Hand-over after the visit to a firm that fits out training rooms and assembly demonstrations.

It wants a four-axis SCARA robot on a cabinet, with its controller, as one set that teachers can plug in and use. It would take 200 sets a year.

**Work**
- Reach 600 mm and vertical stroke 300 mm. Payload 2 kg normally, 6 kg at most.
- Shoulder 360°/s, elbow 600°/s, lift 1,100 mm/s, tool rotation 1,200°/s. Repeatability ±0.02 mm.
- Shoulder swing at least ±115°, elbow ±110°.
- The load must not drop when power fails.

**What it must fit**
- Their tools clamp on a round 25 mm h7 end, at least 50 mm long.
- On the arm they need two 6 mm and two 4 mm air lines and a 25-way D-sub.
- Their fixtures use 8 mm slot nuts at 40 mm pitch.
- Their teaching pendant has a 15-way D-sub plug.

**Place**
- The cabinet may cover 1.2 x 1.4 m of floor, with its worktop 600 to 800 mm high. About 10 kg of tools is stored below.
- No more than 200 kg. Two people roll it into place. It must then stand safely without floor bolts, and they want every speed above with 6 kg in that state.
- Indoors, 5 to 40 °C, IP20, single-phase 230 V, 1,000 W. The customer supplies the guard.
- ISO 10218-1 applies, with no more than 250 mm/s while teaching.

**Money and shop**
Aim for a works cost of 8,500 euros a set. We are a small robot builder. Our frames are welded by hand, so openings vary by about a millimetre, and our deburring trough takes nothing longer than 350 mm.

# The design

**Reach, and how the arm folds**

I start with the links. Splitting 600 mm into 350 and 250 mm leaves a dead circle of 183 mm radius round the shoulder when the elbow is bent 150°. Two links of 300 mm leave 155 mm, so I take equal links.

The heaviest case is the straight arm with 6 kg. I estimate the outer arm at 14 kg, the inner link at 6 kg and the shaft with its collars at 1.4 kg. That gives about 6 kg m² about the shoulder and a static tilting moment of about 115 N m.

A repeatability of 0.02 mm at 600 mm is 7 arc seconds, so I don't want a long belt at either main joint. Both get a 50:1 strain wave unit with its own crossed roller bearing, size 32 at the shoulder and 25 at the elbow.

- **Shoulder:** a 400 W motor gives 1.27 x 50 x 0.75 = 47.5 N m rated and 143 N m peak. The peak accelerates 6 kg m² to 360°/s in 0.26 s. It loads each of the twelve M5 ring screws with 143 / 0.066 / 12 = 180 N.
- **Elbow:** a 200 W motor gives 24 N m rated and 72 N m peak. With about 1.2 kg m² it reaches 600°/s in some 0.17 s. The motor turns at 5,000 rpm there, which its order must specify.

The elbow motor is 80 mm long and the inner link 77 mm deep, so the motor stands in the outer arm.

**One shaft that lifts and turns**

A separate lifting screw beside a guided column would need more room at the arm's tip. I use a 25 mm ball screw spline instead, which also provides the tool end. Its lead is 25 mm, so 1,100 mm/s needs 2,640 rpm through a 1:1 belt.

The lift must hold (6 + 1.4) x 9.81 = 73 N; its 200 W motor gives 145 N rated and 430 N peak. The roll drive, 10:1 in a planetary gearbox and 1.5:1 in a belt, gives 4.2 N m rated. It must resist the torque that the screw puts into the shaft, at most 430 x 0.025 / 2π = 1.7 N m.

Both drives need brakes, because a free spline nut would let the load screw the shaft down. The load puts 0.29 N m on the lift brake, which holds 1.27 N m. Shoulder and elbow carry no weight in their direction of motion and have no brakes.

**Castings for 200 sets**

The cost aim settles how I make the base, inner link and arm frame. A billet for the link would weigh 428 x 156 x 77 mm x 2.7 = 13.9 kg, most of it chips, and a die has too few pieces to pay for it. I choose A356 sand castings, machined at the joints. They need draft, generous corners and 2 to 3.5 mm of stock on the machined faces.

The link is a closed box with 5 mm top and bottom walls. Between the reducers the static bending stress is only about 2 MPa, so stiffness decides its depth. The arm's sides and roof are aluminium extrusions. Its deep belly cover is vacuum-formed ABS, which avoids a large injection mould.

**Keeping the robot on the table, and the table on the floor**

The fixtures ask for slots at 40 mm pitch. A 10 mm steel top alone would weigh 81 kg and bring the set to about 236 kg without any ballast. Seven hollow aluminium planks weigh about 24 kg.

Those planks have 3.5 to 4 mm walls and are held by M4 screws, so I don't hang the robot on them. Ten steel bushes pass through to a 15 mm plate on two 6 mm webs, 118 mm deep under the robot. A sideways moment of 600 N m over bolt rows 200 mm apart puts 600 N on each M8 bolt. The base stands 1 mm above the planks and never touches them.

The cabinet is welded from 40 mm tube, 1,000 x 1,200 mm, with its top at 710 mm. Its bolted panels sit against 1.5 mm rubber flanges, which take up the welding error. Castors move it; when the levelling feet carry, the wheels hang 2.5 mm clear.

The controller keeps each move under a tipping moment of 600 N m. Feet under the posts would stand 956 mm apart, and with the arm stretched out over the nearest edge the set would tip at 175 x 9.81 x 0.478 - 115 = 706 N m, only 1.2 times that limit. I therefore set the feet 1,110 mm apart, on ears of the corner plates, and weld two steel bars of 6 kg each onto those plates, under the floor. The set then tips at 188 x 9.81 x 0.555 - 115 = 909 N m, 1.5 times the limit. At that point two feet carry 922 N each, which puts 922 x 55 / 1,440 = 35 MPa into the 12 mm ears.

Servo card 1 drives both shoulder and elbow. It watches the limit as a second channel and lets the contactors fall if a move passes it, which its order must specify. Floor brackets can be screwed to the corner plates where more speed is needed.

**Cables over the elbow**

The motors fill the middle of both joints, so cables can't pass through them. They climb a tube 144 mm behind the shoulder and cross in a conduit to a swivel on the elbow axis. The harness is 22 mm thick and includes the four air lines and the user wires. The price is a fixed tube near the folded arm: from 45° of shoulder onward, the controller narrows the elbow's range on that side from 150° to 122°.

The controller could go inside the cabinet, but then its stop button would be behind doors. I put it on the worktop, turned so that its front faces the corner away from the robot. Its cables run beneath the planks. Two stop channels work through force-guided relays and two contactors in series. As the controller stands inside the guard, the set includes a box with an emergency stop and a reset button for outside it. The box has a 5 m cable to the safety socket at the controller's back, and terminals for the switch on the guard's door. The model doesn't have this box yet.

**Building and servicing it**

The frame is welded, drilled and painted, then fitted with its panels and planks. The shoulder reducer goes on the inner link, then the shoulder drive, and after them the elbow reducer with its collar. This assembly is screwed to the base from inside. The outer arm is built separately and lowered onto the elbow collar. Roof and harness go on while the arm's sides are off, so that the motor plugs can be reached.

The harness unplugs in the base and comes away with roof and conduit. The encoder cell has its own small cover. The controller's cards pull out forwards. Smaller sheet parts are tumbled; the planks and the controller's top and back are too long for the trough and get 0.3 mm chamfers. So are the doors, the cabinet's panels and floor and the controller's bottom; their drawings must still call for edges broken by hand.

**What holds, and what doesn't**

- **Reach:** met, 600 mm. The arm's nose sweeps 666 mm and passes the table's edge, so the guard must stand outside that.
- **Payload:** the drives have the torque for 2 and 6 kg; to be tested.
- **Stroke:** missed over the table. The mechanism has 300 mm, but the bare shaft ends 257 mm above the planks, and a tool takes more.
- **Speeds:** to be tested with the cabinet bolted down; the elbow depends on a motor rated for 5,000 rpm. Standing free with 6 kg, shoulder or elbow alone may run at full speed, but not both together. That part is missed.
- **Standing safely unbolted:** met by calculation; relies on the 600 N m limit and its second channel. The margin is smallest with the arm stretched out over the nearest edge (909 - 600 = 309 N m); to be tested.
- **Repeatability:** to be tested.
- **Swing:** met at the joints, ±120° at the shoulder and at least 122° at the elbow. A tool that hangs more than 39 mm below the raised shaft must go round the controller.
- **Power failure:** met by calculation; both brakes are to be tested.
- **Tool end, air lines, D-subs and slots:** met. The tool end is 56 mm long below its circlip; four ball grooves and a flat interrupt its round.
- **Floor and height:** met, about 1,188 x 1,234 mm over the feet, and 710 mm.
- **Storage:** met for 10 kg spread out, less than the 0.92 x 1.12 x 1.5 x 7.85 = 12 kg that the floor sheet itself weighs, though the flat floor sags a few millimetres.
- **Mass:** estimated at 191 kg, of which 12 are ballast and 3 cables. That leaves 9 kg for the raised base and the outside stop box, which isn't counted; to be weighed.
- **Rolling by two people:** to be tested.
- **Supply:** 230 V is met; 1,000 W is to be tested. The motors' rated output of 900 W and the 72 W supply for 24 V make 972 W before losses, so all four can't run at full rating together for long. The controller must still be programmed to cap the mains draw at 1,000 W, losses included, and to accelerate more gently when it comes near.
- **IP20, temperature and ISO 10218-1:** to be tested, including the 250 mm/s limit.
- **Cost:** not costed. Sand castings, the formed cover and bought drives serve it.

The shoulder's stops are set for ±120°. At ±130° the buffer would have only 5 mm to give before the inner link meets the riser, and that absorbs about half of the ½ x 6 x 6.28² = 118 J in a full-speed blow. The ten degrees add 88 x 0.175 = 15 mm, of which the other 59 J need about 5 mm at the 13 kN that bend the buffer's core. The pins come to stand over the base's rounded edge, so the casting is filled out under them.

Two weak spots remain. A full-speed blow bends the buffer's core, which must then be renewed, so the controller must brake before the end of the range. It must also keep tools away from its own case, which begins 390 mm from the shoulder axis.

Four matters are open, and all hold up the release:

1. Raise the base 300 + 3 + 15 - 257 = 61 mm plus the longest tool, then recheck tipping. The lift's stop lies 3 mm past the stroke and must halt the tool 15 mm above the planks. The buyer must first name that tool; the model doesn't have the raised base.
2. Ask the buyer whether shoulder and elbow may take turns at full speed. Together, payload and shaft alone pull 7.4 x 0.3 x 16.8² = 627 N a metre up.
3. Draw the outside stop box and add its mass.
4. Cost the whole set, bought drives included, against the 8,500 euros.

design.py (build123d, millimetres) builds the pieces and their assembly, and ends with product, the parts list, where each made piece names the folder of its shop programs. Its other words: bodies: what moves as one, the first standing still; joins: how the copies of a body hold; joints: a tree, each at 0 in the pose drawn; stops: copies that meet at the end of a range; couples: gears, screws, belts and cables; cables: drawn only; order: each copy with the way it comes from, and how far; show: about six seconds of the product at work; yearly: how many are made in a year; spec: the ratings, loads, sizes and flows of such a product; drives: what moves each axis; tools: tool points with their payload; unit: two parts of one bought reducer or screw. Part 1 of 5:

FILE: design.py
"""Four-axis SCARA robot of 600 mm reach, with its controller, on a steel cabinet."""

import math
from typing import NamedTuple

from build123d import *


# ---------------------------------------------------------------- screws, holes and fits
UP, DOWN, RIGHT, LEFT, BACK, FRONT = (0, 0, 1), (0, 0, -1), (1, 0, 0), (-1, 0, 0), (0, 1, 0), (0, -1, 0)
PITCH = {3: 0.5, 4: 0.7, 5: 0.8, 6: 1, 8: 1.25, 12: 1.75, 16: 2}
CLEARANCE = {3: 3.4, 4: 4.5, 5: 5.5, 6: 6.6, 8: 9}
COUNTERBORE = {3: 6, 4: 8, 5: 9.5, 6: 11, 8: 14}
FIT, CLOSE_FIT = 0.04, 0.02  # a pilot is this much under its bore; the close fit centres a motor on its reducer
EDGE = 0.5  # lead-in on turned and bored edges
EDGE_BREAK = 0.3  # on the cut edges that a hand meets, of pieces too long to tumble


class Holes(NamedTuple):
    """Like holes: their mouths, the way in, diameter and depth; pitch if tapped, depth of a counterbore, size of a countersink, stock if reamed."""
    at: list
    way: tuple
    d: float
    depth: float
    pitch: float = 0
    blind: bool = False
    bore: tuple = (0, 0)
    sink: float = 0
    ream: float = 0


def clear(size, at, way, depth, bore=0, sunk=False):
    return Holes(at, way, CLEARANCE[size], depth, bore=(COUNTERBORE[size], bore) if bore else (0, 0), sink=2.24 * size * sunk)


def tapped(size, at, way, depth, blind=False, pitch=0):
    return Holes(at, way, size, depth, pitch or PITCH[size], blind)


def reamed(d, at, way, depth, blind=False):
    return Holes(at, way, d, depth, blind=blind, sink=d + 2 * EDGE, ream=0.2 if d < 13 else 0.5)


def polar(r, angle):
    return r * math.cos(math.radians(angle)), r * math.sin(math.radians(angle))


def circle_of(d, count, z, x=0):
    """A bolt circle that straddles the x axis."""
    return [(x + u, v, z) for u, v in (polar(d / 2, (k + 0.5) * 360 / count) for k in range(count))]


def corners(dx, dy, z, x=0, y=0):
    return [(x + i * dx / 2, y + j * dy / 2, z) for i in (-1, 1) for j in (-1, 1)]


def at_height(points, z):
    return [(p[0], p[1], z) for p in points]


# ---------------------------------------------------------------- axes
INNER, OUTER = 300, 300
SHOULDER, ELBOW = -36, 36
SHOULDER_RANGE, ELBOW_RANGE, STROKE, ROLL_RANGE = 120, 150, 300, 360
OVERRUN, LIFT_OVERRUN = 1, 3  # degrees and mm from the end of a range to its buffer
WAVE_RATIO, PLANET_RATIO, LEAD = 50, 10, 25
ROBOT_X = -90

# ---------------------------------------------------------------- cabinet
CAB_W, CAB_D, CAB_H, CAB_LIFT = 1000, 1200, 600, 110
TABLE = CAB_LIFT + CAB_H
TUBE, TUBE_WALL, TUBE_R, POST_CAP_T = 40, 2.5, 4, 3
OPEN_W, OPEN_D, OPEN_H = CAB_W - 2 * TUBE, CAB_D - 2 * TUBE, CAB_H - 2 * TUBE
SKIN, SKIN_R, PANEL_FOLD, PANEL_GAP = 1.5, 1.5, 25, 2
WELL_NUT_D, WELL_NUT_L, WELL_FLANGE_D, WELL_FLANGE_T = 9.5, 12.5, 14, 1.5  # their rubber flanges take up what the welded opening is off
RIVET_NUT_D, RIVET_NUT_L = 7, 9
PANEL_H, PANEL_SCREW_IN = OPEN_H - 2 * WELL_FLANGE_T, 15
END_PANEL_W, SIDE_PANEL_W = OPEN_W - 2 * PANEL_GAP, OPEN_D - 2 * PANEL_GAP
END_SCREWS_X, SIDE_SCREWS_X = (-350, 0, 350), (-450, 0, 450)
FLOOR_W, FLOOR_D, FLOOR_TOP = OPEN_W, OPEN_D, CAB_LIFT + TUBE - TUBE_R
LOUVRE_L, LOUVRE_W, LOUVRE_H = 80, 20, 7  # the hoods have the turret tool's flat slopes
LOUVRE_PITCH, LOUVRE_COUNT = (210, 60), (4, 5)
DOOR_W, DOOR_H, DOOR_FOLD, DOOR_WASHER = (OPEN_D - 3 * PANEL_GAP) / 2, 516.5, 22, 1.6
PIVOT_D, PIVOT_L, PIVOT_THREAD, PIVOT_IN, PIVOT_EDGE = 6, 4, 9.5, 10, 16
DOOR_SWING = 127
PULL_W, PULL_H, PULL_RIM, PULL_LIP, PULL_X = 36, 102, 4, 9, DOOR_W / 2 - 85
CATCH_L, CATCH_W, CATCH_H, CATCH_SPAN = 70, 16, 12, 50
STRIKE, STRIKE_T = (30, 20), 2
CORNER_W, CORNER_L, CORNER_T = 90, 195, 12
FOOT_AT, CASTOR_AT, CASTOR_SPAN = (-55, 22), (48, 132), (66, 66)  # from the cabinet's corner; the feet stand outside the posts
FOOT_EAR, FOOT_EAR_R, FOOT_EDGE = (117, 60), 20, 22  # the corner plate's ear, which carries the foot
BALLAST, BALLAST_T, BALLAST_X = (50, 1020), 15, 430  # bars on the corner plates, under the floor
ANCHOR_AT = (70, 52)  # where a floor bracket screws on
CASTOR_H, CASTOR_PLATE, WHEEL_D, WHEEL_W, CASTOR_TRAIL = CAB_LIFT - CORNER_T, 3, 75, 46, 30
WHEEL_Z = CASTOR_H - 58  # the wheels hang just clear while the feet carry
BEARERS_X, BEARER_WALL, BEARER_R = (-400, 120, 400), 4, 6
PLANK_L, PLANK_PITCH, PLANK_W, PLANK_T, PLANKS = OPEN_W - 2, 160, 159, 16, 7
SLOT_PITCH, SLOT_W, SLOT_LIP, SLOT_ROOM_W, SLOT_ROOM_H, PLANK_WALL = 40, 8.2, 4, 16, 8, 3.5  # 8 mm T-slots, for drop-in nuts
PLANKS_Y = [(k - PLANKS // 2) * PLANK_PITCH for k in range(PLANKS)]
GROMMET_D, POWER_GROMMET_D = 30, 38  # the round plugs pass through
CONTROLLER_PLANK, NEAR_PLANK, ROBOT_PLANK, FAR_PLANK = 1, 2, 3, 4
ROBOT_POWER_HOLE = Holes([(-347, 0, 0)], DOWN, POWER_GROMMET_D, PLANK_T)
ROBOT_CABLE_HOLES = Holes([(-441, SLOT_PITCH, 0), (-240, SLOT_PITCH, 0)], DOWN, GROMMET_D, PLANK_T)  # the second lies under the base
CONTROLLER_POWER_HOLE = Holes([(62, SLOT_PITCH, 0)], DOWN, POWER_GROMMET_D, PLANK_T)
CONTROLLER_CABLE_HOLES = Holes([(42, 0, 0)], DOWN, GROMMET_D, PLANK_T)

END_RAIL_HOLES = Holes([(x, PANEL_SCREW_IN - TUBE / 2, TUBE / 2) for x in END_SCREWS_X], DOWN, WELL_NUT_D, TUBE_WALL)
SIDE_RAIL_HOLES = Holes([(x, PANEL_SCREW_IN - TUBE / 2, TUBE / 2) for x in SIDE_SCREWS_X], DOWN, WELL_NUT_D, TUBE_WALL)
PIVOT_X = OPEN_D / 2 - PANEL_GAP - PIVOT_EDGE
CATCH_Y = DOOR_FOLD + CATCH_W / 2 - TUBE / 2
PIVOT_HOLES = Holes([(s * PIVOT_X, PIVOT_IN - TUBE / 2, TUBE / 2) for s in (-1, 1)], DOWN, RIVET_NUT_D, TUBE_WALL)
CATCH_SEATS = Holes([(s * CATCH_SPAN / 2, CATCH_Y, TUBE / 2) for s in (-1, 1)], DOWN, RIVET_NUT_D, TUBE_WALL)
CATCH_HOLES = clear(5, [(s * CATCH_SPAN / 2, 0, CATCH_H) for s in (-1, 1)], DOWN, CATCH_H)
BEARER_HOLES = tapped(4, [(y + s * SLOT_PITCH / 2, 0, TUBE / 2) for y in PLANKS_Y for s in (-1, 1)], DOWN, BEARER_WALL)
BEARER_EARTH_SEAT = tapped(4, [(20, -TUBE / 2, 0)], BACK, BEARER_WALL)
PLANK_HOLES = clear(4, [(x, s * SLOT_PITCH / 2, -SLOT_LIP - SLOT_ROOM_H) for x in BEARERS_X for s in (-1, 1)], DOWN, PLANK_T - SLOT_LIP - SLOT_ROOM_H)
FOOT_HOLE = tapped(16, [(*FOOT_AT, CORNER_T)], DOWN, CORNER_T)
ANCHOR_SEAT = tapped(12, [(*ANCHOR_AT, CORNER_T)], DOWN, CORNER_T)
CASTOR_SEATS = tapped(6, corners(*CASTOR_SPAN, CORNER_T, *CASTOR_AT), DOWN, CORNER_T)
CASTOR_HOLES = clear(6, corners(*CASTOR_SPAN, CASTOR_H - CASTOR_PLATE), UP, CASTOR_PLATE)


def fold_holes(xs, height, inset, d):
    """Holes through the upper and the lower fold of a pan, from inside."""
    return [Holes([(x, s * (height / 2 - SKIN), -inset) for x in xs], (0, s, 0), d, SKIN) for s in (-1, 1)]


END_PANEL_HOLES = fold_holes(END_SCREWS_X, PANEL_H, PANEL_SCREW_IN, CLEARANCE[5])
SIDE_PANEL_HOLES = fold_holes(SIDE_SCREWS_X, PANEL_H, PANEL_SCREW_IN, CLEARANCE[5])
DOOR_HOLES = fold_holes([PIVOT_EDGE - DOOR_W / 2], DOOR_H, PIVOT_IN, PIVOT_D + 0.4)


# ---------------------------------------------------------------- bought drives
class Motor(NamedTuple):
    side: float
    length: float
    flange: float
    pilot: float
    circle: float
    screw: int
    shaft: float
    reach: float


class Reducer(NamedTuple):
    """A hat-type strain wave unit; z runs from the face on the link toward the motor."""
    d: float
    ring: float
    height: float
    spline_d: float
    cup_d: float
    link_pilot: float
    mouth: float
    outer_circle: float
    inner_circle: float
    screw: int


class Union(NamedTuple):
    """A push-in bulkhead union; its inner collet passes through the panel, and a lock nut holds it."""
    hose: float
    thread: float
    flats: float


UNION_6, UNION_4 = Union(6, 14, 17), Union(4, 12, 14)
UNION_OUT, UNION_IN, UNION_THREAD_L, UNION_NUT_H, UNION_PLAY = 13, 20, 15, 4, 0.5
J1_MOTOR, J2_MOTOR, J3_MOTOR = (Motor(60, length, 7, 50, 70, 5, 14, 30) for length in (99, 80, 110))
J4_MOTOR = Motor(40, 109, 5, 30, 46, 4, 8, 25)
SHOULDER_S, PILOT_H, PLUG_H = 4, 3, 10  # a motor's shaft shoulder, pilot and plugs stand out this far
J1_UNIT = Reducer(142, 26, 33, 110, 80, 112, 84, 132, 100, 5)
J2_UNIT = Reducer(110, 24, 30, 85, 61, 86, 66, 102, 77, 4)
RING_SCREWS, SPLINE_SCREWS, SPIGOT_H = 12, 16, 2
WAVE_GAP, PILOT_RIM_H = 2, 3  # cam and flexspline lie this far inside the circular spline's face, which a rim round its outside centres
CORD, GROOVE_W, GROOVE_H = 1.5, 2, 1.15  # an O-ring is squeezed 23% and fills 77% of its groove
MOTOR_TO_SPLINE, WAVE_T = 34, 13
SEAL_D, SEAL_H, SEAL_S, SEAL_THROAT = 35, 7, 5, 28
KEY_W, KEY_L, KEY_S, KEYWAY_TO = 5, 20, 19, 9.3  # DIN 6885 for a 14 mm shaft
GEARBOX_SIDE, GEARBOX_L, GEARBOX_PILOT, GEARBOX_CIRCLE, GEARBOX_SHAFT, GEARBOX_REACH = 42, 48, 35, 44, 12, 30
SMALL_KEY_W, SMALL_KEY_L, SMALL_KEY_S, SMALL_KEYWAY_TO = 4, 20, 15, 7.8  # DIN 6885 for a 12 mm shaft
SHAFT_D, SHAFT_BORE, SHAFT_L, SHAFT_TIP, TOOL_END = 25, 18, 640, -134, 58
TOOL_FLAT, SHAFT_CLIP = (1, 10, 40), (23.9, 1.3, 1.2)  # depth, from, to; groove, its width and the ring's to DIN 471 25
NUT_FLANGE_D, NUT_FLANGE_T, NUT_BODY_D, NUT_BODY_L, NUT_CIRCLE, NUT_RING_D, NUT_NOSE = 86, 7, 66, 18, 75, 52, 20
SCREW_NUT_L, SCREW_NUT_CIRCLE, SPLINE_NUT_L, SPLINE_NUT_CIRCLE = 58, 38, 71, 44


def motor_holes(m):
    return clear(m.screw, circle_of(m.circle, 4, -m.flange), UP, m.flange)


def ring_holes(u):
    return clear(u.screw, circle_of(u.outer_circle, RING_SCREWS, u.ring), DOWN, u.ring)


def spline_holes(u):
    return tapped(u.screw, circle_of(u.inner_circle, SPLINE_SCREWS, u.height), DOWN, 12, True)


def o_rings(u):
    """Mean diameter and height of the O-ring in each face of a unit."""
    return [(u.link_pilot + 5.5, GROOVE_H - CORD / 2), (u.mouth + 3.5, u.height - GROOVE_H + CORD / 2)]


def union_holes(u, at, depth):
    return Holes(at, DOWN, u.thread + UNION_PLAY, depth)


def nut_seats(circle):
    return tapped(5, circle_of(circle, 6, NUT_NOSE), DOWN, 12, True)


SHAFT_END_HOLE = tapped(5, [(0, 0, J1_MOTOR.reach)], DOWN, 13, True)
NUT_HOLES = clear(5, circle_of(NUT_CIRCLE, 6, NUT_FLANGE_T), DOWN, NUT_FLANGE_T)
GEARBOX_SEATS = tapped(4, circle_of(GEARBOX_CIRCLE, 4, 0), DOWN, 9, True)
GEARBOX_MOTOR_SEATS = tapped(4, circle_of(J4_MOTOR.circle, 4, -GEARBOX_L), UP, 9, True)

# On the motor's shaft, measured from its face: the seal's sleeve, the wave generator's own hub with its Oldham coupling, and a washer
SLEEVE_D, SLEEVE_END, HUB_D, HUB_END, OLDHAM_D, OLDHAM_T = 25, 14, 26, 42, 40, 4
WAVE_S = MOTOR_TO_SPLINE + WAVE_GAP
SLEEVE_OUTSIDE, SLEEVE_INSIDE = [(SLEEVE_D, SHOULDER_S, SLEEVE_END)], [(J1_MOTOR.shaft, SHOULDER_S, SLEEVE_END)]
HUB_WASHER_T = 3
HUB_WASHER_OUTSIDE, HUB_WASHER_INSIDE = [(21, 0, HUB_WASHER_T)], [(CLEARANCE[5], 0, HUB_WASHER_T)]  # it shuts the keyway against the grease

# ---------------------------------------------------------------- base: origin on the shoulder axis, at the table
BASE_H, BASE_HALF, BASE_R, BASE_REAR, BASE_FRONT = 219, 82.5, 25, -191, 91
BASE_WALL, BASE_SLAB, BASE_INSIDE_REAR, CAST_DRAFT, CAST_R, BASE_STOCK = 6, 15, -181.5, 1.5, 4, 2
FOOT_HALF, FOOT_T, FOOT_FRONT, LEDGE_Y = 115, 14, 104, 93
BOLTS_X, BOLT_Y = [-155 + 60 * k for k in range(5)], 100
DOWELS_AT, BASE_DOWEL, FLANGE_DOWEL, COLLAR_DOWEL = [(-125, BOLT_Y), (55, -BOLT_Y)], (8, 40), (5, 16), (4, 16)  # ISO 2338
DOWEL_IN, DOWEL_SLIP = 8, 0.02  # how deep a dowel stands in the piece that is lifted off it, and its play there
DOWEL_SLOT = 3  # the second dowel stands in a slot that points at the first, and only clocks the base
FLUTES_Z, FLUTE_W, FLUTE_DEEP = (145, 161), 1.5, 1  # two fine grooves along each side
BASE_BORE, BACK_FACE_D, BACK_FACE_Z, FLANGE_CIRCLE = 86, 132, BASE_H - 13, 121
WINDOW_W, WINDOW_H, WINDOW_Z, WINDOW_R = 124, 160, 102, 10
RISER_X, RISER_D, RISER_WALL, RISER_FOOT, RISER_TOP, RISER_THREAD = -144, 50, 3, 208, 418, 18
RISER_PLATE, RISER_PLATE_T, RISER_PLATE_R, RISER_SPAN, RISER_HOLE = 68, 5, 9, 50, 60  # sunk flush
STOP_D, STOP_H, J1_STOP_R, J2_STOP_R = 20, 29, 88, 67
# The buffer's slim core is the stop's weak link: it bends at 13 kN, and seats and pins bear 17. It is then drawn by the thread in its tip, and renewed
STOP_SHANK_D, STOP_SHANK_L, STOP_PRESS, STOP_BOSS_D, BUFFER_CORE_D, BUFFER_FOOT = 16, 42, 0.04, 32, 12, 3  # H7/s6, which still grips in a warm casting
STOP_HRC, BUFFER_CORE_HRC = 38, 32
STOP_SHANK = (STOP_SHANK_D + STOP_PRESS, -STOP_SHANK_L, 0)
STOP_OUTSIDE = [STOP_SHANK, (STOP_D, 0, STOP_H)]
BUFFER_CORE_OUTSIDE = [STOP_SHANK, (STOP_D, 0, BUFFER_FOOT), (BUFFER_CORE_D, BUFFER_FOOT, STOP_H)]
BUFFER_PULLER_SEAT = tapped(6, [(0, 0, STOP_H)], DOWN, 9, True)
SLOPE = math.tan(math.radians(CAST_DRAFT))


def stop_angle(swing, r):
    """Where a pin stands so that the buffer meets it just past the range."""
    return swing + OVERRUN + 2 * math.degrees(math.asin(STOP_D / 2 / r))


def base_half(z):
    return BASE_HALF + (BASE_H + BASE_STOCK - z) * SLOPE


BOLT_HOLES = clear(8, [(x, s * BOLT_Y, FOOT_T) for x in BOLTS_X for s in (-1, 1)], DOWN, FOOT_T)
BASE_DOWEL_HOLE = reamed(BASE_DOWEL[0] + DOWEL_SLIP, at_height(DOWELS_AT[:1], 0), UP, DOWEL_IN + 1, True)
BASE_FLANGE_DOWEL_HOLE = reamed(FLANGE_DOWEL[0], [(FLANGE_CIRCLE / 2, 0, BASE_H)], DOWN, BASE_H - BACK_FACE_Z)
BASE_FLANGE_HOLES = clear(6, circle_of(FLANGE_CIRCLE, 8, BACK_FACE_Z), UP, BASE_H - BACK_FACE_Z)
BASE_STOP_HOLES = reamed(STOP_SHANK_D, [(*polar(J1_STOP_R, s * stop_angle(SHOULDER_RANGE, J1_STOP_R)), BASE_H) for s in (-1, 1)], DOWN, STOP_SHANK_L)
RISER_SEATS = tapped(5, corners(RISER_SPAN, RISER_SPAN, BASE_H - RISER_PLATE_T, RISER_X), DOWN, BASE_SLAB - RISER_PLATE_T)
RISER_PLATE_HOLES = clear(5, corners(RISER_SPAN, RISER_SPAN, RISER_PLATE_T), DOWN, RISER_PLATE_T, sunk=True)
REAR_SCREWS = [(s * 70, z) for s in (-1, 1) for z in (34, 106, 178)]
REAR_SEATS = tapped(4, [(BASE_REAR, y, z) for y, z in REAR_SCREWS], RIGHT, 9)
TIE_X, TIE_Z, TIE_PITCH = -158, 179, 14
INTO_WALL = (0, math.cos(math.radians(CAST_DRAFT)), -math.sin(math.radians(CAST_DRAFT)))
TIE_WALL_HOLES = clear(3, [(TIE_X + k * TIE_PITCH, -base_half(TIE_Z), TIE_Z) for k in (-1, 0, 1)], INTO_WALL, BASE_WALL, sunk=True)
BUNDLE_D, BUNDLE_LAYER = 22, 5  # the harness, packed tight: three leads in the middle, ten round them
TIE_END, TIE_T, TIE_DOWN, TIE_UP, TIE_REACH, TIE_LOOP = 20, 3, 8, 16, 89, BUNDLE_D  # the bracket that the harness is tied to
TIE_LEG = TIE_X - RISER_X - TIE_LOOP / 2
TIE_SEATS = tapped(3, [(k * TIE_PITCH, 0, 0) for k in (-1, 0, 1)], UP, TIE_T)
TIE_SLOT, BAND_W, BAND_T = (6, 4), 4.8, 1.2
TIE_SLOT_AT = (9, TIE_REACH - TIE_LOOP - TIE_SLOT[1] / 2)

# The shelf under the riser, where the harness plugs in; its z runs inward from the far wall, and its y up
SHELF_X, SHELF_Z, SHELF_W, SHELF_T, SHELF_DOWN, SHELF_TOP, SHELF_REACH = -126, 66, 48, 3, 8, 18, 106
FROM_FAR_WALL = (0, -INTO_WALL[1], INTO_WALL[2])
SHELF_WALL_HOLES = clear(3, [(SHELF_X + k * TIE_PITCH, base_half(SHELF_Z), SHELF_Z) for k in (-1, 0, 1)], FROM_FAR_WALL, BASE_WALL, sunk=True)
SHELF_SEATS = tapped(3, [(k * TIE_PITCH, 0, 0) for k in (-1, 0, 1)], UP, SHELF_T)
LOOM_PLUGS = {"Signal": (30, 52, 18), "Power": (24, 72, 10), "User": (36, 92, 26)}  # length, place on the shelf, ways; each passes the riser
LOOM_PLUG_W, LOOM_SOCKET_UP, LOOM_SOCKET_DOWN, LOOM_PLUG_H = 10, 10, 14, 14

# The robot stands on ten bushes, which pass through the planks to a plate on two deep webs in the cabinet's frame
SEAT_GAP, MOUNT_T, WEB_T, WEB_Y, WEB_DEEP, WEB_END, WEB_BELLY = 1, 15, 6, 75, 150, 75, (-280, 140)
SEAT_D, SEAT_L = 18, PLANK_T + 2 * SEAT_GAP
SEAT_OUTSIDE, SEAT_INSIDE = [(SEAT_D, 0, SEAT_L)], [(CLEARANCE[8], 0, SEAT_L)]
MOUNT_X, MOUNT, MOUNT_WINDOW, MOUNT_R = -43, (306, 2 * FOOT_HALF), (256, 120), 10
MOUNT_SEATS = tapped(8, at_height(BOLT_HOLES.at, 0), DOWN, MOUNT_T)
MOUNT_DOWEL_HOLES = reamed(BASE_DOWEL[0], at_height(DOWELS_AT, 0), DOWN, MOUNT_T)


def seat_holes(plank):
    """Where bushes and a dowel pass through a plank."""
    def through(points, d):
        return Holes([(ROBOT_X + x, y - PLANKS_Y[plank], 0) for x, y, *_ in points if y * PLANKS_Y[plank] > 0], DOWN, d, PLANK_T)

    return through(BOLT_HOLES.at, SEAT_D + 1), through(DOWELS_AT, BASE_DOWEL[0] + 2)


# The flange between base, shoulder motor and circular spline
FLANGE_D, FLANGE_T, FLANGE_BEVEL = 135, 12, 2.5
FLANGE_ROOM, FLANGE_RIM_D = 50, 114
FLANGE_BOSS = MOTOR_TO_SPLINE - FLANGE_T
FLANGE_OUTSIDE = [(BASE_BORE - FIT, -FLANGE_BOSS, 0), (FLANGE_D, 0, FLANGE_T, FLANGE_BEVEL), (FLANGE_RIM_D, FLANGE_T, FLANGE_T + PILOT_RIM_H)]
FLANGE_INSIDE = [(d, a - FLANGE_BOSS, b - FLANGE_BOSS) for d, a, b in ((J1_MOTOR.pilot, 0, PILOT_H + 0.5), (SEAL_THROAT, PILOT_H + 0.5, SEAL_S), (SEAL_D, SEAL_S, SEAL_S + SEAL_H),
                                                                       (FLANGE_ROOM, SEAL_S + SEAL_H, MOTOR_TO_SPLINE), (J1_UNIT.spline_d, MOTOR_TO_SPLINE, MOTOR_TO_SPLINE + PILOT_RIM_H))]
FLANGE_SPLINE_HOLES = clear(5, circle_of(J1_UNIT.inner_circle, SPLINE_SCREWS, 0), UP, FLANGE_T, bore=5.5)
FLANGE_BASE_SEATS = tapped(6, circle_of(FLANGE_CIRCLE, 8, 0), UP, FLANGE_T)
FLANGE_DOWEL_HOLE = reamed(FLANGE_DOWEL[0] + DOWEL_SLIP, at_height(BASE_FLANGE_DOWEL_HOLE.at, 0), UP, FLANGE_T)
FLANGE_MOTOR_SEATS = tapped(5, circle_of(J1_MOTOR.circle, 4, -FLANGE_BOSS), UP, 11, True)

# Connector plate, drawn face up with x across the base and y up
REAR_T, REAR_FOOT = 3, 1
SOCKET_D, POWER_SOCKET_D, SOCKET_PITCH, SOCKET_L, PLUG_END = 25, 32, 1.5, 14, 30
SIGNAL_BARREL, POWER_BARREL = 23, 30  # the threads of the coupling nuts: neither plug fits the other's socket
POWER_SOCKET_AT, SIGNAL_SOCKET_AT, REAR_DSUB_AT, CELL_BOARD_AT = (0, 76), (-40, 42), (0, 171), (0, 128)
REAR_HOLES = clear(4, [(y, z, 0) for y, z in REAR_SCREWS], DOWN, REAR_T)
REAR_AIR_6 = union_holes(UNION_6, [(x, 36, 0) for x in (24, 48)], REAR_T)
REAR_AIR_4 = union_holes(UNION_4, [(x, 60, 0) for x in (33, 52)], REAR_T)
REAR_EARTH_SEATS = tapped(4, [(x, 72, 0) for x in (-38, -54)], DOWN, REAR_T)
LUG_T, LUG_L, LUG_BARREL, LOCK_WASHER_T, STUD_D, STUD_L = 0.8, 14, 3.6, 0.5, 4, 10
DSUB = {9: (16.3, 25, 31), 15: (24.6, 33.3, 39), 25: (38.4, 47, 53)}  # IEC 60807: shell, screw centres, flange
DSUB_W, DSUB_FLANGE_W, DSUB_R = 7.9, 12.5, 2.5
DSUB_REAR, DSUB_CUT = 1.5, 1.85  # how far the rear shell (19.3, 27.6 or 41.4 x 10.9) and the panel's cut-out for it stand outside the nose
JACK_FLATS, JACK_H, JACK_STUD, JACK_THREAD = 4.75, 5, 6, (2.845, 0.635)  # the post that takes a plug's 4-40 UNC locking screw
REAR_DSUB_SEATS = tapped(3, [(REAR_DSUB_AT[0] + s * DSUB[25][1] / 2, REAR_DSUB_AT[1], 0) for s in (-1, 1)], DOWN, REAR_T)
BOARD_T, BOARD_R, STANDOFF_D, STANDOFF_L, BOARD_HOLE = 1.6, 2, 4.2, 8, 3.2
CELL_BOARD, CELL_BOARD_SPAN, CELL_PLUG = (84, 44), (76, 36), (26, -12)
CELL_HOLDER_AT, CELL_HOLDER_PEGS, CELL_HOLDER_PEG = (0, 5), (23.2, -6), 2.7
CELL_HATCH, CELL_COVER, CELL_COVER_T, CELL_COVER_SPAN = (88, 48), (112, 56), 2, 100  # the cell comes out on its own cover
CELL_COVER_HOLES = clear(4, [(s * CELL_COVER_SPAN / 2, 0, 0) for s in (-1, 1)], DOWN, CELL_COVER_T)
CELL_COVER_SEATS = tapped(4, [(CELL_BOARD_AT[0] + x, CELL_BOARD_AT[1], 0) for x, _, _ in CELL_COVER_HOLES.at], DOWN, REAR_T)
CELL_STANDOFFS = Holes(corners(*CELL_BOARD_SPAN, 0), DOWN, STANDOFF_D, CELL_COVER_T)

# ---------------------------------------------------------------- inner link: origin on the shoulder axis, at half height
LINK_H, LINK_HALF, LINK_BULGE, LINK_REAR, LINK_FRONT = 77, 71, 7, -72, INNER + 56
LINK_WALL, LINK_SIDE, LINK_STOCK, J1_PAD, J2_PAD, COVER_PAD = 5, 6, 3.5, 13, 11, 8
J1_PAD_END, J2_PAD_START, RAMP, RIB_W, RIB_H = 110, 212, 24, 5, 8
LINK_Z = BASE_H + FLANGE_T + J1_UNIT.height + LINK_H / 2
CAP_SPAN, CAP_SKIRT, CAP_PEAK, CAP_TIP, CAP_WALL, CAP_SEAT = (70, 54), 3, 39, 0.03, 2.5, 3
CAP_DROP, LINK_BOSS_WALL = 3.2, 1.5  # how far the hollow lies behind the four faces, and the wall round a screw well
CAP_INSIDE_R, BOSS_ROOT_R, WELL_FLOOR_R = CAP_WALL / 2, 0.6, 0.5  # the rounds inside link and arm caps
COVER, COVER_R, COVER_SPAN, COVER_T, HATCH_D = (112, 132), 7, (98, 116), 1.5, 90
LINK_J1_SEATS = tapped(5, circle_of(J1_UNIT.outer_circle, RING_SCREWS, -LINK_H / 2), UP, J1_PAD)
LINK_J2_SEATS = tapped(4, circle_of(J2_UNIT.outer_circle, RING_SCREWS, LINK_H / 2, INNER), DOWN, J2_PAD + 2, True)
LINK_BUFFER_SEAT = reamed(STOP_SHANK_D, [(J1_STOP_R, 0, -LINK_H / 2)], UP, STOP_SHANK_L)
# With its plug out, a straight key reaches the hub's screw through each grease hole, and the motor draws out of its wave generator
LINK_GREASE_HOLES = [tapped(8, [(0, 0, -LINK_H / 2 - SPIGOT_H)], UP, J1_PAD + SPIGOT_H, pitch=1), tapped(8, [(INNER, 0, LINK_H / 2 + SPIGOT_H)], DOWN, J2_PAD + SPIGOT_H, pitch=1)]
LINK_ACCESS_HOLE = Holes([(INNER, 0, -LINK_H / 2)], UP, 20, LINK_WALL)  # under the elbow's grease plug
LINK_STOP_SEATS = reamed(STOP_SHANK_D, [(INNER + x, y, LINK_H / 2) for x, y in (polar(J2_STOP_R, s * stop_angle(ELBOW_RANGE, J2_STOP_R)) for s in (-1, 1))], DOWN, STOP_SHANK_L)
LINK_COVER_SEATS = tapped(4, corners(*COVER_SPAN, LINK_H / 2), DOWN, COVER_PAD)
LINK_CAP_SEATS = [tapped(4, [(x, y, z) for y, z, _ in corners(*CAP_SPAN, 0)], way, 10, True) for x, way in ((LINK_REAR, RIGHT), (LINK_FRONT, LEFT))]
COVER_HOLES = clear(4, corners(*COVER_SPAN, COVER_T), DOWN, COVER_T)

# ---------------------------------------------------------------- outer arm: origin on the elbow axis, at its underside
COLLAR_D, COLLAR_H = 105, 19
COLLAR_BORE, COLLAR_RIM_D, COLLAR_CIRCLE, COLLAR_SINK = 64, 90, 95, (7.5, 10)  # the wave generator passes this bore, 62.2 over its long axis
ARM_Z = LINK_H / 2 + J2_UNIT.height + COLLAR_H
ARM_REAR, ARM_FRONT, ARM_HALF, ARM_H = -62, OUTER + 54, 62, 165
CREASE_Z, CREASE_V, SIDE_TOP, SIDE_TOP_HALF, SIDE_T, SIDE_KNEE = 108, 0.8, 160, 52, 3.5, 119
ROOF_T, ROOF_R, ROOF_RIB = 4, 3, (44, 47, 155)
ARM_CAP_EDGE, ARM_CAP_BULGE, ARM_CAP_R, ARM_CAP_SPAN, ARM_CAP_Z = 2.5, 9.5, 2, (76, 84), 82
BELLY_REAR, BELLY_H, BELLY_WALL, BELLY_R, BELLY_END_IN, BELLY_SIDE_IN, BELLY_SEAM = 82, 44, 2, 3.5, 6.5, 2.5, 0.3
BELT_PITCH, BELT_BACK, PITCH_LINE, RIM = 5, 1.6, 0.57, 3  # HTD 5M
TOOTH_ROOT_R, TOOTH_DEEP, TOOTH_FLANK, TOOTH_TIP_R = 1.6, 2.16, 6, 0.48  # its groove, to ISO 13050
J3_TEETH, J4_TEETH, SPLINE_TEETH = 40, 38, 57
J3_X, J4_X, BELT_W = OUTER - 95, OUTER - 170.6, 15  # belts 390 and 580 long

# The frame is one cast box from the elbow's motor to the quill; two cheeks run back from it beside that motor
FRAME_REAR, FRAME_FRONT, FRAME_HALF, FRAME_STOCK, FRAME_DRAFT = ARM_REAR + 6, ARM_FRONT - 6, ARM_HALF - SIDE_T, 3, 1
J2_FLOOR, MID_FLOOR, DECK, DECK_T, NUT_PAD = MOTOR_TO_SPLINE - COLLAR_H, 7, 119, 10, 16
BOX_REAR, BOX_FRONT, BOX_HALF, BOX_R, BOX_WALL = 81, FRAME_FRONT - 1.5, FRAME_HALF - 1.5, 40, 6
CHEEK_TOE, BAY_HALF, BAY_FRONT, BAY_R = (FRAME_REAR + 6, 24), 49, 53, 10
PAD_START, CORED_SEAT = 257, 58
FLOOR_WINDOW = (J4_X - 4, 62, 48)  # middle, length, width
DECK_WINDOWS = [(J4_X, 70, 48), (J3_X - 10, 90, 66)]
HAND_HOLE, HAND_HOLE_AT = (44, 60), (J3_X - 35, 50)  # to the lift motor's plugs
J3_PLATE, J3_SPAN, J4_PLATE, J4_SPAN, TENSION, SLOT_PLAY = (76, 104, 8), (50, 84), (64, 92, 5), (44, 80), 6, 0.8
BELLY_SCREWS = [(x, s * 51.5) for x in (100, 330) for s in (-1, 1)]
SIDE_SCREWS_LOW, SIDE_SCREW_LOW_Z, SIDE_SCREW_Z, END_SCREW_IN = (281, 312), 5, 113, 12
BULKHEAD_T, BULKHEAD_TAB, BULKHEAD_TOP_W, BULKHEAD_TAB_Z, BULKHEAD_SCREW = 3, 24, 76, (96, SIDE_KNEE), (40, 8)
ARM_BOARD, ARM_BOARD_SPAN, ARM_BOARD_Z = (60, 44), (52, 36), 124
ARM_BOARD_PLUGS = {"harness": (0, 12), "lift brake": (16, -12), "roll brake": (15, 12), "button": (0, -12), "lamp": (-16, -12)}
ROOF_SCREW_Y, SHAFT_HOLE = 28, 42  # roof and belly cover come off over the stop collars
USER_DSUB_AT = (70, 27)

COLLAR_OUTSIDE = [(COLLAR_RIM_D, -COLLAR_H - PILOT_RIM_H, -COLLAR_H), (COLLAR_D - CLOSE_FIT, -COLLAR_H, SPIGOT_H)]
COLLAR_INSIDE = [(J2_UNIT.spline_d, -COLLAR_H - PILOT_RIM_H, -COLLAR_H), (COLLAR_BORE, -COLLAR_H, SPIGOT_H)]
COLLAR_SPLINE_HOLES = clear(4, circle_of(J2_UNIT.inner_circle, SPLINE_SCREWS, SPIGOT_H), DOWN, COLLAR_H + SPIGOT_H)._replace(bore=COLLAR_SINK)
COLLAR_SEATS = tapped(5, circle_of(COLLAR_CIRCLE, 8, SPIGOT_H), DOWN, 13, True)
COLLAR_DOWEL_HOLE = reamed(COLLAR_DOWEL[0], [(COLLAR_CIRCLE / 2, 0, SPIGOT_H)], DOWN, COLLAR_DOWEL[1] - DOWEL_IN, True)
FRAME_DOWEL_HOLE = reamed(COLLAR_DOWEL[0] + DOWEL_SLIP, COLLAR_DOWEL_HOLE.at, UP, J2_FLOOR - SPIGOT_H)
FRAME_COLLAR_HOLES = clear(5, circle_of(COLLAR_CIRCLE, 8, J2_FLOOR), DOWN, J2_FLOOR - SPIGOT_H)
FRAME_MOTOR_SEATS = tapped(5, circle_of(J2_MOTOR.circle, 4, J2_FLOOR), DOWN, 8.2, True)  # flat-bottomed, over the O-ring's groove
COLLAR_O_RING = 67.5  # between the collar's bore and its screws
FRAME_BUFFER_SEAT = reamed(STOP_SHANK_D, [(J2_STOP_R, 0, 0)], UP, STOP_SHANK_L)
FRAME_J3_SEATS = tapped(5, corners(*J3_SPAN, DECK, J3_X), DOWN, DECK_T + 1)
FRAME_J4_SEATS = tapped(4, corners(*J4_SPAN, 0, J4_X), UP, MID_FLOOR + 2)
FRAME_SPLINE_NUT_SEATS = tapped(5, circle_of(NUT_CIRCLE, 6, 0, OUTER), UP, NUT_PAD)
FRAME_SCREW_NUT_SEATS = tapped(5, circle_of(NUT_CIRCLE, 6, DECK, OUTER), DOWN, NUT_PAD)
FRAME_BELLY_SEATS = tapped(4, at_height(BELLY_SCREWS, 0), UP, 9, True)
FRAME_SIDE_SEATS = [tapped(3, [(x, s * FRAME_HALF, SIDE_SCREW_LOW_Z) for x in SIDE_SCREWS_LOW], (0, -s, 0), 8, True) for s in (-1, 1)]
FRAME_END_SEATS = [tapped(4, [(x, s * BULKHEAD_SCREW[0], BULKHEAD_SCREW[1]) for s in (-1, 1)], way, 10, True) for x, way in ((FRAME_REAR, RIGHT), (FRAME_FRONT, LEFT))]
J3_PLATE_SEATS = tapped(5, circle_of(J3_MOTOR.circle, 4, J3_PLATE[2]), DOWN, J3_PLATE[2])
J4_PLATE_HOLES = clear(4, circle_of(GEARBOX_CIRCLE, 4, J4_PLATE[2]), DOWN, J4_PLATE[2])
BELLY_HOLES = clear(4, at_height(BELLY_SCREWS, -BELLY_H), UP, BELLY_WALL)
END_SCREWS_ARM_X = (FRAME_REAR + END_SCREW_IN, FRAME_FRONT - END_SCREW_IN)
CREASE_LEAN = 0.5  # how far the side has leaned in at its upper screws


def side_holes(s):
    return [clear(3, [(x, s * ARM_HALF, SIDE_SCREW_LOW_Z) for x in SIDE_SCREWS_LOW], (0, -s, 0), SIDE_T, sunk=True),
            clear(3, [(x, s * (ARM_HALF - CREASE_LEAN), SIDE_SCREW_Z) for x in END_SCREWS_ARM_X], (0, -s, 0), SIDE_T - CREASE_LEAN, sunk=True)]


# Bulkhead, drawn with its inner face on z = 0, x across the arm and y up
BULKHEAD_FOOT_HOLES = clear(4, [(s * BULKHEAD_SCREW[0], BULKHEAD_SCREW[1], -BULKHEAD_T) for s in (-1, 1)], UP, BULKHEAD_T)
BULKHEAD_CAP_SEATS = tapped(3, corners(*ARM_CAP_SPAN, -BULKHEAD_T, 0, ARM_CAP_Z), UP, BULKHEAD_T)
BULKHEAD_SIDE_SEATS = [tapped(3, [(s * FRAME_HALF, SIDE_SCREW_Z, END_SCREW_IN)], (-s, 0, 0), BULKHEAD_T) for s in (-1, 1)]
BULKHEAD_ROOF_SEATS = tapped(3, [(s * ROOF_SCREW_Y, ARM_H - ROOF_T, END_SCREW_IN) for s in (-1, 1)], FRONT, BULKHEAD_T)
BULKHEAD_STANDOFFS = Holes(corners(*ARM_BOARD_SPAN, -BULKHEAD_T, 0, ARM_BOARD_Z), UP, STANDOFF_D, BULKHEAD_T)
BULKHEAD_EARTH_HOLE = Holes([(-42, 84, -BULKHEAD_T)], UP, STUD_D, BULKHEAD_T)
ARM_CAP_BOSS = FRAME_REAR - BULKHEAD_T - ARM_REAR

# Conduit swivel, from the top of the arm
SWIVEL_D, SWIVEL_H, SWIVEL_PILOT, SWIVEL_CIRCLE = 62, 18, 47, 54
BEARING_BORE, BEARING_D, BEARING_W, BEARING_Z = 35, 47, 7, 6  # 6807
OUTER_CLIP, INNER_CLIP = (49.5, 1.85), (33, 1.6)  # grooves to DIN 472 47 and DIN 471 35
BUSH_D, BUSH_SEAT, BUSH_L = 44.5, 44, 18  # the rubber that grips the harness
# Below the roof half of the housing's spigot is cut away. A worm-drive clip draws the bush into the saddle that is left, which closes its bore from 22 to 20
SADDLE_TOP, CLIP_W, CLIP_T, CLIP_DRAWN, CLIP_WORM = -7, 9, 0.7, 20.5, (16, 9, 11)
SADDLE_D = SWIVEL_PILOT - 0.2
SWIVEL_OUTSIDE = [(SADDLE_D, -BUSH_L, 0), (SWIVEL_D, 0, SWIVEL_H)]
SWIVEL_INSIDE = [(BUSH_SEAT, -BUSH_L, BEARING_Z), (BEARING_D, BEARING_Z, SWIVEL_H)]
SWIVEL_SEATS = tapped(3, circle_of(SWIVEL_CIRCLE, 4, 0), UP, 8, True)
FITTING_THREAD, FITTING_PITCH, FITTING_GRIP, FITTING_H, FITTING_Z, CONDUIT_D = 50, 1.5, 16, 70, SWIVEL_H + 1, 36
SPINDLE_OUTSIDE = [(BEARING_BORE, 2, BEARING_Z + BEARING_W), (38.5, BEARING_Z + BEARING_W, FITTING_Z + 2), (FITTING_THREAD, FITTING_Z + 2, FITTING_Z + FITTING_GRIP)]
SPINDLE_INSIDE = [(29, 2, FITTING_Z + FITTING_GRIP)]
LOCK_PIN_D, LOCK_PIN_Z = 3, SWIVEL_H - 1  # a pin through the housing's notch holds the spindle while the fitting is tightened
SPINDLE_LOCK_HOLE = Holes([(-SPINDLE_OUTSIDE[1][0] / 2, 0, LOCK_PIN_Z)], RIGHT, LOCK_PIN_D, 5)
ROOF_END_HOLES = clear(3, [(x, s * ROOF_SCREW_Y, ARM_H) for x in END_SCREWS_ARM_X for s in (-1, 1)], DOWN, ROOF_T, sunk=True)
ROOF_SWIVEL_HOLES = clear(3, circle_of(SWIVEL_CIRCLE, 4, ARM_H - ROOF_T), UP, ROOF_T)
SERVICE_ROW = -29
ROOF_AIR_6 = union_holes(UNION_6, [(x, SERVICE_ROW, ARM_H) for x in (37, 60)], ROOF_T)
ROOF_AIR_4 = union_holes(UNION_4, [(x, 0, ARM_H) for x in (45, 64)], ROOF_T)
ROOF_LAMP_AND_BUTTON = tapped(10, [(83, y, ARM_H) for y in (SERVICE_ROW, 0)], DOWN, ROOF_T, pitch=1)
ROOF_DSUB_SEATS = tapped(3, [(USER_DSUB_AT[0] + s * DSUB[25][1] / 2, USER_DSUB_AT[1], ARM_H) for s in (-1, 1)], DOWN, ROOF_T)

# Stop collars and their rubber rings
CLAMP_D, CLAMP_H, CLAMP_SLIT, CLAMP_SCREW_X, CLAMP_SEAT, RUBBER_D, RUBBER_H = 38, 27, 1.5, 15, 6, 33, 14
RUBBER_BORE = SHAFT_D - 1
CLAMP_SCREWS_Z = (7, CLAMP_H - 7)
CLAMP_OUTSIDE, CLAMP_INSIDE = [(CLAMP_D, 0, CLAMP_H)], [(SHAFT_D, 0, CLAMP_H)]
CLAMP_HOLES = Holes([(CLAMP_SCREW_X, -CLAMP_D / 2, z) for z in CLAMP_SCREWS_Z], BACK, CLEARANCE[3], CLAMP_D / 2, bore=(COUNTERBORE[3], CLAMP_D / 2 - CLAMP_SEAT))
CLAMP_SEATS = tapped(3, [(CLAMP_SCREW_X, CLAMP_SLIT / 2, z) for z in CLAMP_SCREWS_Z], BACK, 12)


class Pulley(NamedTuple):
    """One flange each, on opposite sides of a belt; the teeth run from the flange at z = 0 to z = width."""
    teeth: int
    width: float
    outside: list
    inside: list
    holes: list

    @property
    def d(self):
        return tip_d(self.teeth)


def tip_d(teeth):
    return teeth * BELT_PITCH / math.pi - 2 * PITCH_LINE


def rim_d(teeth):
    return round(tip_d(teeth) + 2 * RIM)


def nut_pulley(teeth, width, recess, circle):
    return Pulley(teeth, width, [(rim_d(teeth), -2, width)], [(SHAFT_D + 1, -2, width - recess), (NUT_RING_D, width - recess, width)], [clear(5, circle_of(circle, 6, -2), UP, width + 2 - recess, bore=5.5)])


def set_screws(hub, bore, z):
    return [tapped(4, [(hub / 2, 0, z)], LEFT, (hub - bore) / 2 + 0.5), tapped(4, [(0, hub / 2, z)], FRONT, (hub - bore) / 2 + 0.5)]


SCREW_PULLEY, SPLINE_PULLEY = nut_pulley(J3_TEETH, 18, 3, SCREW_NUT_CIRCLE), nut_pulley(SPLINE_TEETH, 17, 7, SPLINE_NUT_CIRCLE)
SCREW_PULLEY_Z, SPLINE_PULLEY_Z = DECK + NUT_NOSE + SCREW_PULLEY.inside[0][2], -NUT_NOSE - SPLINE_PULLEY.inside[0][2]
J3_HUB, J4_HUB = SCREW_PULLEY_Z - 16 - DECK - SHOULDER_S, -SPLINE_PULLEY_Z - 17 - SHOULDER_S  # each hub reaches back to its shaft's shoulder
J3_PULLEY = Pulley(J3_TEETH, 16, [(30, -J3_HUB, -1.5), (rim_d(J3_TEETH), -1.5, 16)], [(J3_MOTOR.shaft, -J3_HUB, 16)], set_screws(30, J3_MOTOR.shaft, -6))
J4_PULLEY = Pulley(J4_TEETH, 17, [(26, -J4_HUB, -1.5), (rim_d(J4_TEETH), -1.5, 17)], [(GEARBOX_SHAFT, -J4_HUB, 17)], set_screws(26, GEARBOX_SHAFT, -5))
LOWER_STOP, UPPER_STOP = SHAFT_TIP + TOOL_END, SCREW_PULLEY_Z + 2 + STROKE + LIFT_OVERRUN + RUBBER_H  # the collars' undersides
SHAFT_GROOVES = [LOWER_STOP - SHAFT_CLIP[1], UPPER_STOP + CLAMP_H]

# ---------------------------------------------------------------- controller: origin at its lower front left corner
CTL_AT, CTL_TURN, CTL_W, CTL_D, CTL_H, CTL_FOOT = (198, -556), 47, 378, 200, 194, 18
CHEEK_T, LID_T, FACE_T, HP, FACE_H = 6, 2, 2.5, 5.08, 173.2  # IEC 60297 panels, 4 U high
RAIL_L, RAIL_LIP, RAIL_DEEP, RAIL_H = CTL_W - 2 * CHEEK_T, 10.2, 24, 18
RAIL_END_AT, LID_SCREW_AT, FACE_SCREW_Z = (10, 8), (RAIL_L / 2 - 22, 18), 14.5
FACE_HP = {"power": 16, "pendant": 16, "servo": 12, "I/O": 8, "processor": 8, "rear": 72}
SLOTS = ["power", "pendant", "servo", "servo", "I/O", "processor"]
FACE_SCREW_HP = {"power": (6, 10), "pendant": (6, 10), "servo": (2, 10), "I/O": (2, 6), "processor": (2, 6), "rear": (2, 34, 70)}
RAIL_FACE_SEATS = tapped(3, [((4 * k - 34) * HP, FACE_T, FACE_SCREW_Z) for k in range(18)], BACK, 7, True)
RAIL_END_SEATS = [tapped(4, [(s * RAIL_L / 2, *RAIL_END_AT)], (-s, 0, 0), 12, True) for s in (-1, 1)]
RAIL_LID_SEATS = tapped(4, [(s * LID_SCREW_AT[0], LID_SCREW_AT[1], LID_T) for s in (-1, 1)], UP, RAIL_H - LID_T)
CHEEK_HOLES = clear(4, corners(CTL_D - 2 * RAIL_END_AT[0], CTL_H - 2 * RAIL_END_AT[1], CHEEK_T), DOWN, CHEEK_T, sunk=True)

LID = (RAIL_L - 0.4, CTL_D - 2 * FACE_T - 0.4)
LID_HOLES = clear(4, corners(2 * LID_SCREW_AT[0], CTL_D - 2 * LID_SCREW_AT[1], LID_T), DOWN, LID_T)
FANS_X, FAN, FAN_T, FAN_SPAN, FAN_HOLE, GUARD, GUARD_T = (-71, 71), 80, 15, 71.5, 76, 84, 6
FAN_SEATS = tapped(4, corners(FAN_SPAN, FAN_SPAN, 0), DOWN, FAN_T)
GUARD_HOLES = clear(4, corners(FAN_SPAN, FAN_SPAN, GUARD_T), DOWN, GUARD_T, sunk=True)
LID_FAN_HOLES = clear(4, [p for x in FANS_X for p in corners(FAN_SPAN, FAN_SPAN, LID_T, x)], DOWN, LID_T)
VENTS, VENT = [(12 * k, y) for k in range(13) for y in (-35, 35)], (5, 50)
SUPPLY, FILTER, CONTACTOR = (38, 100, 98), (44, 60, 32), (45, 58, 70)
SUPPLY_AT, FILTER_AT, CONTACTORS_AT = (-155, 15), (-100, -25), [(-52, -40), (-52, 22)]  # on the bottom cover, from its middle


def unit_seats(size):
    return tapped(4, [(0, s * (size[1] / 2 - 10), 0) for s in (-1, 1)], UP, 7, True)


BOTTOM_UNIT_HOLES = clear(4, [(x, y + p[1], 0) for size, (x, y) in ((SUPPLY, SUPPLY_AT), (FILTER, FILTER_AT), *[(CONTACTOR, at) for at in CONTACTORS_AT]) for p in unit_seats(size).at], UP, LID_T)
BOTTOM_EARTH_SEATS = tapped(4, [(-149, y, 0) for y in (-53, -68)] + [(-118, y, 0) for y in (25, 40, 55)], UP, LID_T)

# Front panels, drawn face up with x from their left edge and y from their middle
BUTTON_D, STOP_BUTTON_AT, START_BUTTON_AT, OFF_BUTTON_AT = 16, (17, 49), (45, 49), (67, 49)
INLET, INLET_AT, ROCKER, ROCKER_AT, EARTH_AT = (11, 37), (33, -47), (22, 29), (60, -50), (9, -48)
PENDANT_AT = (13, 43)
CARD_DSUBS = {"servo": [(15, 9, 27), (15, 9, -41)], "I/O": [(25, x, y) for x in (10, 29) for y in (29, -33)], "processor": [(9, 10.5, -15), (9, 29, 22), (9, 29, -13.5), (9, 29, -48.5)]}
MOTOR_SOCKET, MOTOR_SOCKETS_AT = (9, 41), [(26, 27), (26, -41)]
LAN, LAN_AT, USB, USB_AT, KEYBOARD_D, KEYBOARD_AT = (13, 15), (10.5, 26), (13, 13), (29, 54), 11, (10.5, 45)
HANDLE_X, HANDLE_Y, HANDLE = 11, 70.5, (20, 12, 18)
CARD_H, CARD_DEEP, CARD_FRONT, CARD_X = 144.5, 160, 14.5, 2  # IEC 60297 cards, 4 U high
CARD_SEATS = tapped(3, [(HANDLE_X, s * HANDLE_Y, -FACE_T) for s in (-1, 1)], DOWN, 9, True)
EARTH_SEAT = tapped(4, [(*EARTH_AT, 0)], DOWN, FACE_T)
PENDANT_SEATS = tapped(3, [(PENDANT_AT[0], PENDANT_AT[1] + s * DSUB[15][1] / 2, 0) for s in (-1, 1)], DOWN, FACE_T)
BLANK_SEATS = tapped(3, at_height(CARD_SEATS.at, 0), DOWN, FACE_T)  # the pendant's panel has two screws in place of handles
SLOTS_X = [(CTL_W - FACE_HP["rear"] * HP) / 2 + sum(FACE_HP[s] for s in SLOTS[:k]) * HP for k in range(len(SLOTS))]
CARDS_X = [x - CTL_W / 2 for x in SLOTS_X[2:]]  # from the middle of the case

# A grooved guide under and over each card, on pegs in the rails
GUIDE_W, GUIDE_L, GUIDE_LIP, GUIDE_PLAY, PEG_D, PEG_PRESS, PEG_SLIT, PEG_L, PEG_IN = 8, 166, 2.5, 0.2, 3, 0.09, 0.6, 4, 20
RAIL_PEG_HOLES = Holes([(4 * k * HP, PEG_IN, RAIL_H) for k in range(-7, 8)], DOWN, PEG_D, RAIL_H - LID_T)

# Rear panel and backplane; the backplane's x is the case's, from the middle
REAR_MIDDLE = FACE_HP["rear"] * HP / 2
CTL_MODE_AT, CTL_POWER_AT, CTL_SIGNAL_AT, CTL_SAFETY_AT = ((x, -54) for x in (54, 260, 304, 343))
MODE_SWITCH_DEEP = 28
SAFETY_SEATS = tapped(3, [(CTL_SAFETY_AT[0] + s * DSUB[9][1] / 2, CTL_SAFETY_AT[1], 0) for s in (-1, 1)], DOWN, FACE_T)
BACKPLANE, BACKPLANE_Y, BACKPLANE_LIFT = (340, 90), 15, 20
BACKPLANE_SCREWS = [(x, 39) for x in (-164, -82, 0, 82, 164)] + [(x, -39) for x in (-164, -82)]
BACKPLANE_PLUGS = {"supply": (-155, 14), "stop": (-153, 36), "start": (-140.5, 36), "off": (-130.5, 36), "pendant": (-106.5, 36), "left fan": (-70, 36), "right fan": (68, 36),
                   "safety": (-115, -30), "robot": (-88.5, -30), "encoders 1": (-66, -36), "encoders 2": (-45, -36), "contactors": (-47.5, -22), "mode": (129, -22)}
CARD_SOCKET, CARD_SOCKET_X, CARD_SOCKET_FLANGE, CARD_SOCKET_SPAN, CARD_SOCKET_HOLE = (8.5, 44, 11.5), 7, (10.5, 55, 2.8), 50, 2.85  # DIN 41612, type C/2
CARD_SOCKETS_AT = [(x + CARD_SOCKET_X, -BACKPLANE_Y) for x in CARDS_X]
CARD_SOCKET_HOLES = Holes([(0, s * CARD_SOCKET_SPAN / 2, CARD_SOCKET_FLANGE[2]) for s in (-1, 1)], DOWN, CARD_SOCKET_HOLE, CARD_SOCKET_FLANGE[2])
SOCKET_SCREWS = [(x, y + p[1]) for x, y in CARD_SOCKETS_AT for p in CARD_SOCKET_HOLES.at]  # each socket is screwed through the board to the panel
BACKPLANE_STANDOFFS, SOCKET_STANDOFFS = (Holes([(REAR_MIDDLE - x, BACKPLANE_Y + y, 0) for x, y in at], DOWN, STANDOFF_D, FACE_T) for at in (BACKPLANE_SCREWS, SOCKET_SCREWS))
DOCK, DOCK_AT, DOCK_NOSE = (16, 26, 30), (9, -50), 9  # the blind-mate socket for a servo card's mains, earth and motors
DOCK_SEATS = tapped(3, [(0, s * 8, 0) for s in (-1, 1)], UP, 7, True)
DOCKS_AT = [(REAR_MIDDLE - x - DOCK_AT[0], DOCK_AT[1]) for x in CARDS_X[:2]]
DOCK_HOLES = clear(3, [(x, y + p[1], 0) for x, y in DOCKS_AT for p in DOCK_SEATS.at], DOWN, FACE_T)


def face_holes(kind):
    return clear(3, [(n * HP, s * (CTL_H / 2 - FACE_SCREW_Z), 0) for n in FACE_SCREW_HP[kind] for s in (-1, 1)], DOWN, FACE_T)


# ================================================================ features that many pieces share
ON_FLOOR = (Align.CENTER, Align.CENTER, Align.MIN)


def drill(*groups):
    """Cuts groups of holes in the part that is being built. A blind thread has three pitches of core hole under it, a blind reamed hole a millimetre."""
    for g in groups:
        with Locations(*[Plane(p, z_dir=g.way) for p in g.at]):
            Cylinder(g.d / 2, g.depth, align=ON_FLOOR, mode=Mode.SUBTRACT)
            if g.blind:
                Cylinder((g.d - g.pitch - g.ream) / 2, g.depth + (3 * g.pitch or 1), align=ON_FLOOR, mode=Mode.SUBTRACT)
            if g.bore[0]:
                Cylinder(g.bore[0] / 2, g.bore[1], align=ON_FLOOR, mode=Mode.SUBTRACT)
            if g.sink:
                with Locations((0, 0, -0.6)):
                    Cone(g.sink / 2 + 0.6, g.d / 2, (g.sink - g.d) / 2 + 0.6, align=ON_FLOOR, mode=Mode.SUBTRACT)


def disc(d, z0, z1, at=((0, 0),), mode=Mode.ADD):
    with Locations(*[(p[0], p[1], z0) for p in at]):
        Cylinder(d / 2, z1 - z0, align=ON_FLOOR, mode=mode)


def block(length, width, z0, z1, at=((0, 0),), r=0, mode=Mode.ADD):
    with BuildSketch(Plane.XY.offset(z0)) as s:
        with Locations(*[p[:2] for p in at]):
            RectangleRounded(length, width, r) if r else Rectangle(length, width)
    extrude(s.sketch, z1 - z0, dir=UP, mode=mode)


def hexagon(flats, z0, z1, mode=Mode.ADD):
    with BuildSketch(Plane.XY.offset(z0)) as s:
        RegularPolygon(flats / 2, 6, major_radius=False)
    extrude(s.sketch, z1 - z0, mode=mode)


def outline(points, plane=Plane.XY):
    """A sketch through corners (x, y) or (x, y, radius)."""
    with BuildSketch(plane) as s:
        with BuildLine():
            Polyline(*[p[:2] for p in points], close=True)
        make_face()
        for x, y, r in (p for p in points if len(p) > 2):
            fillet(s.vertices().sort_by_distance((x, y, 0))[0], r)
    return s.sketch


def mirrored(half):
    """A whole outline from its half at x > 0."""
    return [*half, *[(-p[0], *p[1:]) for p in reversed(half)]]


def spun(points, mode=Mode.ADD):
    revolve(outline(points, Plane.XZ), Axis.Z, mode=mode)
